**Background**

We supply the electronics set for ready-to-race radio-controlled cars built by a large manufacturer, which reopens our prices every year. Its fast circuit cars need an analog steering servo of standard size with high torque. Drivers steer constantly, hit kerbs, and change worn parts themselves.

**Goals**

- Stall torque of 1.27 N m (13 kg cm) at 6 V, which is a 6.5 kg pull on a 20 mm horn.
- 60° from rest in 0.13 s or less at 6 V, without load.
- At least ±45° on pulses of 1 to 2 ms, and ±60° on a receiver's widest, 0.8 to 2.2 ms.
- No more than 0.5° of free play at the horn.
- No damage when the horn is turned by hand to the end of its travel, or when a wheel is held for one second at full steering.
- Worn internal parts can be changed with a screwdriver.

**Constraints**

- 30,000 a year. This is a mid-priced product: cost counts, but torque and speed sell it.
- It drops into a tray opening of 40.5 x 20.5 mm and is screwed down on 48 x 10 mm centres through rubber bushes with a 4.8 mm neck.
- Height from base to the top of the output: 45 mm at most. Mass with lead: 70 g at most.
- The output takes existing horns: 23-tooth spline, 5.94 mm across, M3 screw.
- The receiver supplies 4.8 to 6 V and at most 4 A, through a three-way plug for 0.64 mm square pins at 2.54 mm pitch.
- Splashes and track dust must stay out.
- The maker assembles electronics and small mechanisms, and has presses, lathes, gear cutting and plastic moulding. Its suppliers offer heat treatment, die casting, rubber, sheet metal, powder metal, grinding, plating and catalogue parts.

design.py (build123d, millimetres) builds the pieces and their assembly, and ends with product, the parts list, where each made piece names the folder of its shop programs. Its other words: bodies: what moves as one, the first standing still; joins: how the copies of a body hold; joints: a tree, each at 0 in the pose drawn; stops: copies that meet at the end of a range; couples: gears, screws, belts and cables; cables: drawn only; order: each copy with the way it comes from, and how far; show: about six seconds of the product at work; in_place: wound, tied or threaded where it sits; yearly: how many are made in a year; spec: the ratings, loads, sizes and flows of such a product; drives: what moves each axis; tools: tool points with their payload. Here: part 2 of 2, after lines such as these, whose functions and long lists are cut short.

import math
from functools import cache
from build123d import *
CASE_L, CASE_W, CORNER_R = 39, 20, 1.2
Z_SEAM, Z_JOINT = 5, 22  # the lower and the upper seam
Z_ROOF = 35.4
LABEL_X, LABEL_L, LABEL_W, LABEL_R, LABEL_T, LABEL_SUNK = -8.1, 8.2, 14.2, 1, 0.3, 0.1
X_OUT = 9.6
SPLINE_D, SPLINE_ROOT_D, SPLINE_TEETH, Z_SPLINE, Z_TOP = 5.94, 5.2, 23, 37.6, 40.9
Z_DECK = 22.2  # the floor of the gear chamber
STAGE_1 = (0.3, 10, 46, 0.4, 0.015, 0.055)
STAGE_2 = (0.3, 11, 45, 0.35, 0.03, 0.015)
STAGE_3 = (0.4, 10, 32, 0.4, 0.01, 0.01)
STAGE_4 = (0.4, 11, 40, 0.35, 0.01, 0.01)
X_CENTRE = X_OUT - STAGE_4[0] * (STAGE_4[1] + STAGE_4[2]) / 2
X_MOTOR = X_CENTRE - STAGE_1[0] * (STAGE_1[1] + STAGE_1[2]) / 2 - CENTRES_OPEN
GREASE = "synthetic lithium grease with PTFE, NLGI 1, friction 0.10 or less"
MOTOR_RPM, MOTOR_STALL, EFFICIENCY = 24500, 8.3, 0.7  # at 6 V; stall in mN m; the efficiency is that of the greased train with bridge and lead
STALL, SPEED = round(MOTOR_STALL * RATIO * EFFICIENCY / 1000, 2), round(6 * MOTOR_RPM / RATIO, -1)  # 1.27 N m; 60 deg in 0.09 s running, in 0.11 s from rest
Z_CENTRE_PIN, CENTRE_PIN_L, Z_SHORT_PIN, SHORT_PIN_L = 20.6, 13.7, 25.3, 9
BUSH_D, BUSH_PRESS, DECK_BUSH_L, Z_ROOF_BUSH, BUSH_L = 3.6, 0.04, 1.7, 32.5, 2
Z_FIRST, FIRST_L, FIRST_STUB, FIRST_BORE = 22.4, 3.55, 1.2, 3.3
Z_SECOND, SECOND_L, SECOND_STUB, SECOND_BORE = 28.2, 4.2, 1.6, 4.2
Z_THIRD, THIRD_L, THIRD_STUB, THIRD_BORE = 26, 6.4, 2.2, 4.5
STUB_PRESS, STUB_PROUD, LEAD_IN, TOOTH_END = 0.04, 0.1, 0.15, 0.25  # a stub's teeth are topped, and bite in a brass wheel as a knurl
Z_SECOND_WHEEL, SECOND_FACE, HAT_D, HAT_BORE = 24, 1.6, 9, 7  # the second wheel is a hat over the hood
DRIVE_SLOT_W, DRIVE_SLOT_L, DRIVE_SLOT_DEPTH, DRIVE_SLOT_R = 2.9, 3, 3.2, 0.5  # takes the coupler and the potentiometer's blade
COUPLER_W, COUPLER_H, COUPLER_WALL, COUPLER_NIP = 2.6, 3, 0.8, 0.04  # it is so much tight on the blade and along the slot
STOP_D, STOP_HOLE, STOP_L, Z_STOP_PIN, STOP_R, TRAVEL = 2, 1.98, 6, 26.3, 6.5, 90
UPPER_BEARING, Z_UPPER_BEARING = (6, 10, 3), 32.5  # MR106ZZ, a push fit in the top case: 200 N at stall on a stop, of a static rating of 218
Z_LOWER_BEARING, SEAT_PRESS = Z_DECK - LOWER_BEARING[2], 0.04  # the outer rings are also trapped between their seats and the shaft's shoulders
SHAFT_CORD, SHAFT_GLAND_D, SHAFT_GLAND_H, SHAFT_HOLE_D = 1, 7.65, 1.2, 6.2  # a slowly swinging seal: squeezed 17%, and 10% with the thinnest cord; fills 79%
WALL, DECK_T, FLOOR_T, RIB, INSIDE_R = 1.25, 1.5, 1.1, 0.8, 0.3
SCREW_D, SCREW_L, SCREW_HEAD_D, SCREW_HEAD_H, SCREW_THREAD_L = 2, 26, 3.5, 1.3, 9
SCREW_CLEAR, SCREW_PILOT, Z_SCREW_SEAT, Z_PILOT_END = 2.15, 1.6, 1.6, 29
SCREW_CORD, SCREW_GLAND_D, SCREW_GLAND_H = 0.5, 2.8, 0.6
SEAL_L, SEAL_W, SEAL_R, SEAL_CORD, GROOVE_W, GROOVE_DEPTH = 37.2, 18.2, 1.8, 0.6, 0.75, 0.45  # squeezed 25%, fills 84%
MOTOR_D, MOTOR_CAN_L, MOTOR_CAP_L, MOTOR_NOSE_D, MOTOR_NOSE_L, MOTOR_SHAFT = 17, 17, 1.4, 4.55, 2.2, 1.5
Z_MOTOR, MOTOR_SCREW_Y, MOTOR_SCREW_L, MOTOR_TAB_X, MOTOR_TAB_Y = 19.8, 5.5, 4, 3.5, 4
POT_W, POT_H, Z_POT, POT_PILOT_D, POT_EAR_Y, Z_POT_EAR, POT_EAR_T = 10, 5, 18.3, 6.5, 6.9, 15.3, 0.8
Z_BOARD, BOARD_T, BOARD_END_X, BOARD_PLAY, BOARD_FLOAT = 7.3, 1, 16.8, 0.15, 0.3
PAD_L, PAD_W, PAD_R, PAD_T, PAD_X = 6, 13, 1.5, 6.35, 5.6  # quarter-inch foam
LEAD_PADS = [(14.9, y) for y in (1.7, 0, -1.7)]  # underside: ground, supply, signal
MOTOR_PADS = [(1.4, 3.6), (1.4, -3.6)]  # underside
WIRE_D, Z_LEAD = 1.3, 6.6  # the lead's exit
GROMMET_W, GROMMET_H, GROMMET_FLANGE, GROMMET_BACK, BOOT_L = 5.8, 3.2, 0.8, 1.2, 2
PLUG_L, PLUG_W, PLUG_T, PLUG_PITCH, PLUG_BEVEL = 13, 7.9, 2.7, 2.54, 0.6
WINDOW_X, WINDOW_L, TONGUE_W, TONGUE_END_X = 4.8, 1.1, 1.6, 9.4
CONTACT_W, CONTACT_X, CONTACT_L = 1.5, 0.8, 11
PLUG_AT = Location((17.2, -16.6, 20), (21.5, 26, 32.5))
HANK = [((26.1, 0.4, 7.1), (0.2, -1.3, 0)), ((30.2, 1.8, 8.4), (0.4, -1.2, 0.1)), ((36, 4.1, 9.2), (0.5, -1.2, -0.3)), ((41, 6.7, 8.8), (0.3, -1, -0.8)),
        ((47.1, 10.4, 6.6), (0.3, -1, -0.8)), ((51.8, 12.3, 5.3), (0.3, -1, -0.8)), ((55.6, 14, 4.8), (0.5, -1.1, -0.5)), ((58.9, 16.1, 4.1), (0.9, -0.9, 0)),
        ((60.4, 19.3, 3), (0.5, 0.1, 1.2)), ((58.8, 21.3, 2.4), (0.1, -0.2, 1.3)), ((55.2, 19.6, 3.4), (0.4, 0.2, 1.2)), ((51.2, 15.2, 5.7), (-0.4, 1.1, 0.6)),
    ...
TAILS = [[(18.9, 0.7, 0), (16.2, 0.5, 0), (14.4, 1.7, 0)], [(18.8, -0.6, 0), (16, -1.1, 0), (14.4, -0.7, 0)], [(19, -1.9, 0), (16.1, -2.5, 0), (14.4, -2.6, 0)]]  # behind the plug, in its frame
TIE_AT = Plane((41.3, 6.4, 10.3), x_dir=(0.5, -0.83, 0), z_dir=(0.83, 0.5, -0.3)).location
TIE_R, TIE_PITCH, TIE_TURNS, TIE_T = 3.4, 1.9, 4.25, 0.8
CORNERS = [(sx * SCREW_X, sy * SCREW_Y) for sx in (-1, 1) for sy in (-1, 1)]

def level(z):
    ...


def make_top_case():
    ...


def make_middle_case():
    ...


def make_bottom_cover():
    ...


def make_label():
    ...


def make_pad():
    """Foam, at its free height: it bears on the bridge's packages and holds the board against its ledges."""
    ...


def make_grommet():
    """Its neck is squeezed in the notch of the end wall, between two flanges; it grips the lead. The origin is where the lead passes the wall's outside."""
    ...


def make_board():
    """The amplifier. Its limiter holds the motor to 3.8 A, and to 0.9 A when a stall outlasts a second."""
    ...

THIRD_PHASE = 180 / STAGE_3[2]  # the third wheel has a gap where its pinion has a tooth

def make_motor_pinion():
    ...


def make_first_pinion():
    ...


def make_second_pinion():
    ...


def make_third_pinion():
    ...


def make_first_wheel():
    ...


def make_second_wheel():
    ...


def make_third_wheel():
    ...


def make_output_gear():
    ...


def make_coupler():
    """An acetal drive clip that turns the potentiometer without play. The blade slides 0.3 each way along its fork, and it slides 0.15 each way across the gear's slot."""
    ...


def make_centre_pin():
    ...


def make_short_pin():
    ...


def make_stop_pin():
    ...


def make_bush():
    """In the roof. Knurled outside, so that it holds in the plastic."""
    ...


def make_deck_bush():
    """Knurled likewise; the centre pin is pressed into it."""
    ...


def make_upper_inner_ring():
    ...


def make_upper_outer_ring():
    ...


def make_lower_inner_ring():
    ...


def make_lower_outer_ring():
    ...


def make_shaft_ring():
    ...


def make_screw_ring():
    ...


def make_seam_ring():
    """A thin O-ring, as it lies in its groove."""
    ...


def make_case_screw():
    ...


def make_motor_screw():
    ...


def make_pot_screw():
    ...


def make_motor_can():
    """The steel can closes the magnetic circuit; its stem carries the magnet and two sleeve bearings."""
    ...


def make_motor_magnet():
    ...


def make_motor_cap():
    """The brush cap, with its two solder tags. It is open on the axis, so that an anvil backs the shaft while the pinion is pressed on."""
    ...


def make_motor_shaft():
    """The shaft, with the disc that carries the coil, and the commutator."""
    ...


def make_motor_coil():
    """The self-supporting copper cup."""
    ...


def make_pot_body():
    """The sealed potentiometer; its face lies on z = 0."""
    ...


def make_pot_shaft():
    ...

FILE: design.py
def make_plug_housing():
    """The mating face lies on x = 0; the tongues that hold the contacts look up."""
    ways, top, cavity = [k * PLUG_PITCH for k in (-1, 0, 1)], PLUG_T / 2, CONTACT_W + 0.1
    with BuildPart() as plug:
        Box(PLUG_L, PLUG_W, PLUG_T, align=(Align.MIN, Align.CENTER, Align.CENTER))
        chamfer(plug.edges().filter_by(Axis.X).group_by(Axis.Z)[0], PLUG_BEVEL)
        with Locations([(CONTACT_X - 0.05, y, 0) for y in ways]):
            Box(PLUG_L, cavity, cavity, align=(Align.MIN, Align.CENTER, Align.CENTER), mode=Mode.SUBTRACT)
        with BuildSketch(Plane.YZ):  # funnels for the pins
            with GridLocations(PLUG_PITCH, 0, 3, 1):
                Rectangle(cavity, cavity)
        extrude(amount=CONTACT_X, taper=20, mode=Mode.SUBTRACT)
        with Locations((WINDOW_X, 0, top)):
            Box(WINDOW_L, PLUG_W, 1.4, align=(Align.MIN, Align.CENTER, Align.CENTER), mode=Mode.SUBTRACT)
        with BuildSketch(level(top)):  # slots free the three tongues
            with Locations([(WINDOW_X + 0.3, k * PLUG_PITCH / 2) for k in (-3, -1, 1, 3)]):
                RectangleRounded(TONGUE_END_X - WINDOW_X - 0.3, PLUG_PITCH - TONGUE_W, 0.25, align=(Align.MIN, Align.CENTER))
        extrude(amount=-0.65, mode=Mode.SUBTRACT)
        with BuildSketch(Plane.XZ):  # a barb under each tongue's tip
            x_tip = WINDOW_X + WINDOW_L
            Polygon((x_tip, top - 0.2), (x_tip, cavity / 2 - 0.3), (x_tip + 1.5, cavity / 2), (x_tip + 1.5, top - 0.2), align=None)
        barb = extrude(amount=TONGUE_W / 2 - 0.1, both=True, mode=Mode.PRIVATE)
        add([Pos(0, y) * barb for y in ways])
    return plug.part


def make_contact():
    """A folded socket, then the crimps on core and sleeve."""
    box_l = WINDOW_X + WINDOW_L - CONTACT_X - 0.05
    with BuildPart() as contact:
        with BuildSketch(Plane.YZ):
            RectangleRounded(CONTACT_W, CONTACT_W, 0.35)
            RectangleRounded(CONTACT_W - 0.5, CONTACT_W - 0.5, 0.1, mode=Mode.SUBTRACT)
            with Locations((0, CONTACT_W / 2)):
                Rectangle(0.12, 0.8, mode=Mode.SUBTRACT)
        extrude(amount=box_l)
        with Locations((0, 0, 0.125 - CONTACT_W / 2)):
            Box(CONTACT_L, 0.7, 0.25, align=(Align.MIN, Align.CENTER, Align.CENTER))
        for x, d, length in ((box_l + 1.8, 1.1, 2), (CONTACT_L - 1.4, CONTACT_W, 1.4)):
            with BuildSketch(Plane.YZ.offset(x)):
                with Locations((0, (d - CONTACT_W) / 2 + 0.02)):
                    Circle(d / 2)
                    Circle(d / 2 - 0.12, mode=Mode.SUBTRACT)
            extrude(amount=length)
    return contact.part


def make_tie():
    """A twist tie, wound round the hank."""
    with BuildPart() as tie:
        with BuildSketch(Plane.XZ):
            with Locations((TIE_R, 0)):
                Ellipse(TIE_T / 2, TIE_PITCH / 2 - 0.03)
        sweep(path=Helix(TIE_PITCH, TIE_PITCH * TIE_TURNS, TIE_R, mode=Mode.PRIVATE), is_frenet=True)
    return tie.part


def at(x, z, turn=0, y=0):
    return Location((x, y, z), (0, 0, turn))


def inverted(x, z, y=0):
    return Location((x, y, z), (180, 0, 0))


if __name__ == "__main__":
    bush, case_screw, screw_ring, seam_ring = make_bush(), make_case_screw(), make_screw_ring(), make_seam_ring()
    motor_screw, pot_screw, contact = make_motor_screw(), make_pot_screw(), make_contact()
    assembly = Compound(children=[
        Location() * make_middle_case(),  # Middle case-1
        Location() * make_top_case(),  # Top case-1
        Location() * make_bottom_cover(),  # Bottom cover-1
        at(LABEL_X, Z_ROOF - LABEL_SUNK) * make_label(),  # Label-1
        at(X_OUT, 0) * make_output_gear(),  # Output gear-1
        at(X_OUT + STOP_R, Z_STOP_PIN) * make_stop_pin(),  # Stop pin-1
        at(X_OUT, Z_LOWER_BEARING + DRIVE_SLOT_DEPTH - COUPLER_H) * make_coupler(),  # Coupler-1
        at(X_OUT, Z_UPPER_BEARING) * make_upper_inner_ring(),  # Upper inner ring-1
        at(X_OUT, Z_UPPER_BEARING) * make_upper_outer_ring(),  # Upper outer ring-1
        at(X_OUT, Z_LOWER_BEARING) * make_lower_inner_ring(),  # Lower inner ring-1
        at(X_OUT, Z_LOWER_BEARING) * make_lower_outer_ring(),  # Lower outer ring-1
        at(X_CENTRE, Z_THIRD) * make_third_pinion(),  # Third pinion-1
        at(X_CENTRE, Z_THIRD + THIRD_L - THIRD_STUB, THIRD_PHASE) * make_third_wheel(),  # Third wheel-1
        inverted(X_MOTOR, Z_SECOND + SECOND_L) * make_second_pinion(),  # Second pinion-1
        at(X_MOTOR, Z_SECOND_WHEEL) * make_second_wheel(),  # Second wheel-1
        inverted(X_CENTRE, Z_FIRST + FIRST_L) * make_first_pinion(),  # First pinion-1
        at(X_CENTRE, Z_FIRST + STUB_PROUD, 180 / STAGE_1[2]) * make_first_wheel(),  # First wheel-1
        at(X_MOTOR, Z_DECK) * make_motor_pinion(),  # Motor pinion-1
        at(X_CENTRE, Z_CENTRE_PIN) * make_centre_pin(),  # Centre pin-1
        at(X_MOTOR, Z_SHORT_PIN) * make_short_pin(),  # Short pin-1
        at(X_CENTRE, Z_CENTRE_PIN) * make_deck_bush(),  # Deck bush-1
        *[inverted(x, Z_ROOF_BUSH + BUSH_L) * bush for x in (X_CENTRE, X_MOTOR)],  # Bush
        at(X_MOTOR, Z_MOTOR) * make_motor_can(),  # Motor can-1
        at(X_MOTOR, Z_MOTOR) * make_motor_magnet(),  # Motor magnet-1
        at(X_MOTOR, Z_MOTOR) * make_motor_cap(),  # Motor cap-1
        at(X_MOTOR, Z_MOTOR) * make_motor_shaft(),  # Motor shaft-1
        at(X_MOTOR, Z_MOTOR) * make_motor_coil(),  # Motor coil-1
        *[at(X_MOTOR, Z_DECK, y=s * MOTOR_SCREW_Y) * motor_screw for s in (-1, 1)],  # Motor screw
        at(X_OUT, Z_POT) * make_pot_body(),  # Potentiometer body-1
        at(X_OUT, Z_POT) * make_pot_shaft(),  # Potentiometer shaft-1
        *[inverted(X_OUT, Z_POT_EAR, s * POT_EAR_Y) * pot_screw for s in (-1, 1)],  # Potentiometer screw
        at(0, Z_BOARD) * make_board(),  # Board-1
        at(PAD_X, FLOOR_T) * make_pad(),  # Insulating pad-1
        at(CASE_L / 2, Z_LEAD) * make_grommet(),  # Grommet-1
        at(X_OUT, Z_UPPER_BEARING + UPPER_BEARING[2] + SHAFT_GLAND_H / 2) * make_shaft_ring(),  # Shaft ring-1
        *[at(0, z - GROOVE_DEPTH / 2) * seam_ring for z in (Z_SEAM, Z_JOINT)],  # Seam ring
        *[at(x, Z_SCREW_SEAT + SCREW_GLAND_H / 2, y=y) * screw_ring for x, y in CORNERS],  # Screw ring
        *[inverted(x, Z_SCREW_SEAT, y) * case_screw for x, y in CORNERS],  # Case screw
        PLUG_AT * make_plug_housing(),  # Plug housing-1
        *[PLUG_AT * Pos(CONTACT_X, k * PLUG_PITCH) * contact for k in (1, 0, -1)],  # Contact
        TIE_AT * make_tie(),  # Twist tie-1
    ])


def wire(d, colour, points):
    """A wire through points, each heading from the one before to the one after."""
    points = [Vector(p) for p in points]
    ways = [((b - p).normalized() + (p - a).normalized() if a is not p is not b else b - a).normalized() for a, p, b in zip([points[0], *points], points, [*points[1:], points[-1]])]
    return {"d": d, "finish": colour, "through": [["case", [round(v, 2) for v in p], [round(v, 3) for v in w]] for p, w in zip(points, ways)]}


def lead_wire(k, colour):
    side = k - 1
    inside = [(*LEAD_PADS[k], Z_LEAD), *[(CASE_L / 2 + x, -side * WIRE_D, Z_LEAD) for x in (-WALL - GROMMET_BACK, 0, GROMMET_FLANGE + BOOT_L)]]
    tail = [*TAILS[k], *[(x, -side * PLUG_PITCH, 0) for x in (PLUG_L - 0.5, TONGUE_END_X - 1)]]
    return wire(WIRE_D, colour, [*inside, *[Vector(p) + Vector(step) * side for p, step in HANK], *[(PLUG_AT * Pos(p)).position for p in tail]])


def motor_wire(k, colour):
    (x, y), z = MOTOR_PADS[k], Z_MOTOR - MOTOR_CAN_L - 0.7
    y_tag = math.copysign(MOTOR_TAB_Y, y)
    return wire(0.9, colour, [(X_MOTOR + MOTOR_TAB_X, y_tag, z), (x - 3.2, y_tag, z), (x - 0.9, y, z + 0.9), (x, y, z + 3.2), (x, y, Z_BOARD + BOARD_T / 2)])


def made(folder, material, finish):
    return {"folder": folder, "material": material, "finish": finish}


def bought(name, material, finish, grams, **more):
    return {"bought": name, "material": material, "finish": finish, "grams": grams, **more}


def hinge(name, x):
    return {"name": name, "type": "hinge", "on": "case", "moves": name, "at": [x, 0, Z_DECK], "axis": [0, 0, 1]}


def mesh(follows, drive, stage, pinion, wheel):
    return {"follows": follows, "drive": drive, "ratio": -stage[2] / stage[1], "between": [pinion, wheel]}


def put(way, travel, *copies):
    return {"put": list(copies), "from": [0, 0, way], "travel": travel}


def greased(step):
    return {**step, "grease": GREASE}


def copies(name, count):
    return [f"{name}-{k + 1}" for k in range(count)]


CASE_RESIN, PINION_STEEL = "PA6-GF30", "case-hardening steel 16MnCr5"
MOTOR = f"coreless DC motor 17 mm, shaft 1.5, 6 V, {MOTOR_RPM} rpm, stall {MOTOR_STALL} mN m at 3.6 A, rotor 0.6 g cm2, shaft open at the rear, with two leads"
POT = "sealed servo potentiometer 10 mm, 5k linear, 200 deg, blade shaft, board pins"
PLUG = "receiver power and signal plug, 3-way 2.54 mm, housing with gold-plated crimp sockets, 6 V DC 3.5 A"
UPPER, LOWER = "ball bearing MR106ZZ 6 x 10 x 3", "ball bearing MR95ZZ 5 x 9 x 3"

product = {
    "name": "RC analog steering servo, standard size, 13 kg cm",
    "yearly": 30000,
    "pieces": {
        "Top case": made("top_case", CASE_RESIN, "black plastic"),
        "Middle case": made("middle_case", CASE_RESIN, "black plastic"),
        "Bottom cover": made("bottom_cover", CASE_RESIN, "black plastic"),
        "Label": made("label", "PET", "#26262b plastic"),
        "Insulating pad": made("insulating_pad", "foam", "dark grey foam"),
        "Grommet": made("grommet", "rubber NBR", "black rubber"),
        "Coupler": made("coupler", "acetal (POM)", "white plastic"),
        "Output gear": made("output_gear", "stainless steel 420", "bright stainless steel"),
        "Third pinion": made("third_pinion", PINION_STEEL, "steel"),
        "Third wheel": made("third_wheel", "alloy steel 42CrMo4", "steel"),
        "Second pinion": made("second_pinion", PINION_STEEL, "steel"),
        "Second wheel": made("second_wheel", "alloy steel 42CrMo4", "steel"),
        "First pinion": made("first_pinion", PINION_STEEL, "steel"),
        "First wheel": made("first_wheel", "brass C360", "brass"),
        "Motor pinion": made("motor_pinion", "brass C360", "brass"),
        "Centre pin": made("centre_pin", "bearing steel 100Cr6", "ground steel"),
        "Short pin": made("short_pin", "bearing steel 100Cr6", "ground steel"),
        "Bush": made("bush", "brass C360", "brass"),
        "Deck bush": made("deck_bush", "brass C360", "brass"),
        "Board": made("board", "FR4", "green"),
        "Stop pin": bought("hardened dowel pin 2 m6 x 6, steel, ISO 8734", "hardened steel, 60 HRC", "ground steel", 0.15),
        "Upper inner ring": bought(UPPER, "bearing steel 100Cr6", "steel", 0.22),
        "Upper outer ring": bought(UPPER, "bearing steel 100Cr6", "steel", 0.48),
        "Lower inner ring": bought(LOWER, "bearing steel 100Cr6", "steel", 0.18),
        "Lower outer ring": bought(LOWER, "bearing steel 100Cr6", "steel", 0.4),
        "Motor can": bought(MOTOR, "steel, nickel plated", "nickel", 11.5,
                            threads=[{"male": False, "d": 1.6, "pitch": 0.35, "from": [0, s * MOTOR_SCREW_Y, 0], "to": [0, s * MOTOR_SCREW_Y, -2.3]} for s in (-1, 1)]),
        "Motor magnet": bought(MOTOR, "neodymium magnet", "dark grey", 7.9),
        "Motor cap": bought(MOTOR, "PBT with brushes and tinned tags", "black plastic", 0.5),
        "Motor shaft": bought(MOTOR, "stainless steel", "steel", 0.6),
        "Motor coil": bought(MOTOR, "copper", "copper", 1.25),
        "Potentiometer body": bought(POT, "PBT with a carbon track and tinned tags", "#2b3a55 plastic", 1.1),
        "Potentiometer shaft": bought(POT, "brass", "brass", 0.4),
        "Case screw": bought("pan head tapping screw for plastics 2 x 26, cross recess", "steel", "nickel", 0.65,
                             threads=[{"male": True, "d": SCREW_D, "pitch": -0.6, "from": [0, 0, SCREW_THREAD_L - SCREW_L], "to": [0, 0, -SCREW_L]}]),
        "Motor screw": {"bought": "ISO7045 M1.6x4"},
        "Potentiometer screw": {"bought": "TAPPING 1.7x5"},
        "Shaft ring": {"bought": "ORING 6x1", "material": "rubber NBR", "finish": "black rubber"},
        "Screw ring": {"bought": "ORING 2x0.5", "material": "rubber NBR", "finish": "black rubber"},
        "Seam ring": bought("O-ring 33.5 x 0.6, NBR 70", "rubber NBR", "black rubber", 0.04),
        "Plug housing": bought(PLUG, "PA6", "#6b84e6 plastic", 0.2),
        "Contact": bought(PLUG, "phosphor bronze", "gold", 0.06),
        "Twist tie": bought("twist tie 100 mm, plastic-coated wire", "soft steel wire in PVC", "#303030 plastic", 0.25, flexible=True),
    },
    "bodies": {
        "case": ["Middle case-1"],
        "output": ["Output gear-1", "Stop pin-1", "Coupler-1", "Upper inner ring-1", "Lower inner ring-1", "Potentiometer shaft-1"],
        "third gear": ["Third pinion-1", "Third wheel-1"],
        "second gear": ["Second pinion-1", "Second wheel-1"],
        "first gear": ["First pinion-1", "First wheel-1"],
        "rotor": ["Motor shaft-1", "Motor coil-1", "Motor pinion-1"],
    },
    "joins": [
        ["First pinion-1", "First wheel-1", "press"], ["Second pinion-1", "Second wheel-1", "press"], ["Third pinion-1", "Third wheel-1", "press"],
        ["Motor pinion-1", "Motor shaft-1", "press"], ["Stop pin-1", "Output gear-1", "press"],
        ["Lower outer ring-1", "Middle case-1", "press"],
        ["Deck bush-1", "Middle case-1", "press"], ["Bush-1", "Top case-1", "press"], ["Bush-2", "Top case-1", "press"],
        ["Centre pin-1", "Deck bush-1", "press"], ["Short pin-1", "Middle case-1", "press"], ["Potentiometer body-1", "Board-1", "solder"],
        ["Label-1", "Top case-1", "glue"], ["Insulating pad-1", "Bottom cover-1", "glue"],
    ],
    "joints": [{**hinge("output", X_OUT), "range": [-TRAVEL, TRAVEL]}, hinge("third gear", X_CENTRE), hinge("second gear", X_MOTOR), hinge("first gear", X_CENTRE), hinge("rotor", X_MOTOR)],
    # At 10 us a degree, a receiver's widest pulses (0.8 to 2.2 ms) turn the output 70 deg, short of the stops. These guard the potentiometer against a hand, and bear the stall torque.
    "stops": [{"joint": "output", "at": s * TRAVEL, "between": ["Stop pin-1", "Top case-1"]} for s in (-1, 1)],
    "couples": [
        mesh("third gear", "output", STAGE_4, "Third pinion-1", "Output gear-1"),
        mesh("second gear", "third gear", STAGE_3, "Second pinion-1", "Third wheel-1"),
        mesh("first gear", "second gear", STAGE_2, "First pinion-1", "Second wheel-1"),
        mesh("rotor", "first gear", STAGE_1, "Motor pinion-1", "First wheel-1"),
    ],
    "drives": [{"joint": "output", "by": ["Motor can-1", "Motor shaft-1"], "rated": round(STALL / 4, 2), "peak": STALL, "speed": SPEED, "brake": False}],
    "tools": [{"on": "Output gear-1", "at": [X_OUT, 0, Z_TOP], "payload_kg": 6.5}],  # no weight on the shaft, but the sideways pull on a 20 mm horn at stall
    "cables": [
        *[lead_wire(k, colour) for k, colour in enumerate(("#2a2a2a plastic", "#d8325a plastic", "#2f96d2 plastic"))],
        *[motor_wire(k, colour) for k, colour in enumerate(("red plastic", "black plastic"))],
    ],
    "order": [
        {"put": ["Middle case-1"]},
        put(1, 10, "Deck bush-1"),
        put(1, 10, "Lower outer ring-1", "Lower inner ring-1"),
        {"group": "motor", "steps": [{"put": ["Motor can-1", "Motor magnet-1", "Motor cap-1", "Motor shaft-1", "Motor coil-1"]}, put(1, 5, "Motor pinion-1")]},  # the shaft stands on an anvil
        put(-1, 25, "@motor"),
        put(1, 12, *copies("Motor screw", 2)),  # with thread locker
        put(-1, 22, "Potentiometer body-1", "Potentiometer shaft-1"),
        put(-1, 20, *copies("Potentiometer screw", 2)),
        {"group": "first gear", "steps": [{"put": ["First wheel-1"]}, put(1, 5, "First pinion-1")]},
        greased({"put": ["@first gear"], "path": [[1.3, 0, 0], [0, 0, 10]]}),
        greased(put(1, 16, "Centre pin-1", "Short pin-1")),
        {"group": "second gear", "steps": [{"put": ["Second wheel-1"]}, put(1, 5, "Second pinion-1")]},
        greased(put(1, 14, "@second gear")),
        {"group": "output gear", "steps": [{"put": ["Output gear-1"]}, put(1, 16, "Stop pin-1"), greased(put(-1, 6, "Coupler-1"))]},
        greased(put(1, 16, "@output gear")),
        {"group": "third gear", "steps": [{"put": ["Third pinion-1"]}, put(1, 5, "Third wheel-1")]},
        greased(put(1, 16, "@third gear")),
        put(1, 12, "Upper outer ring-1", "Upper inner ring-1"),
        greased(put(1, 8, "Shaft ring-1")),  # over a thin sleeve on the spline
        put(1, 22, "Seam ring-2"),
        {"group": "top", "steps": [{"put": ["Top case-1"]}, put(-1, 15, *copies("Bush", 2))]},
        put(1, 22, "@top"),
        # The board comes with lead and grommet on it, and slides onto the potentiometer's pins. These and the motor's leads are soldered from below, and RV2 is set to neutral at 1.5 ms.
        put(-1, 10, "Board-1"),
        put(-1, 10, "Grommet-1"),
        {"group": "cover", "steps": [{"put": ["Bottom cover-1"]}, put(1, 10, "Insulating pad-1"), put(1, 5, "Seam ring-1")]},
        put(-1, 10, "@cover"),
        put(-1, 5, *copies("Screw ring", 4)),
        put(-1, 30, *copies("Case screw", 4)),
        put(1, 8, "Label-1"),
        {"put": ["Plug housing-1", *copies("Contact", 3)], "from": [0, -1, 0], "travel": 15},  # it comes crimped on the lead
        {"put": ["Twist tie-1"], "in_place": "wound"},
    ],
    "show": [{"move": {"output": angle}, "seconds": seconds} for angle, seconds in ((45, 0.8), (-45, 1.2), (TRAVEL, 1.4), (-TRAVEL, 1.8), (0, 1))],
    "spec": {
        "grams": 60,
        "volts": 6,
        "lubricant": f"{GREASE}; 0.2 g on all teeth and pins, the coupler and the shaft ring",
        "mates": [["Output gear-1", "M3"]],
        "loads": [{"joint": "output", "newton_metres": STALL}],
        "work": [{"drive": "rotor", "by": "motor", "out": "output", "travel": 2 * TRAVEL, "newtons": 1000 * STALL, "rated": MOTOR_STALL}],
    },
}
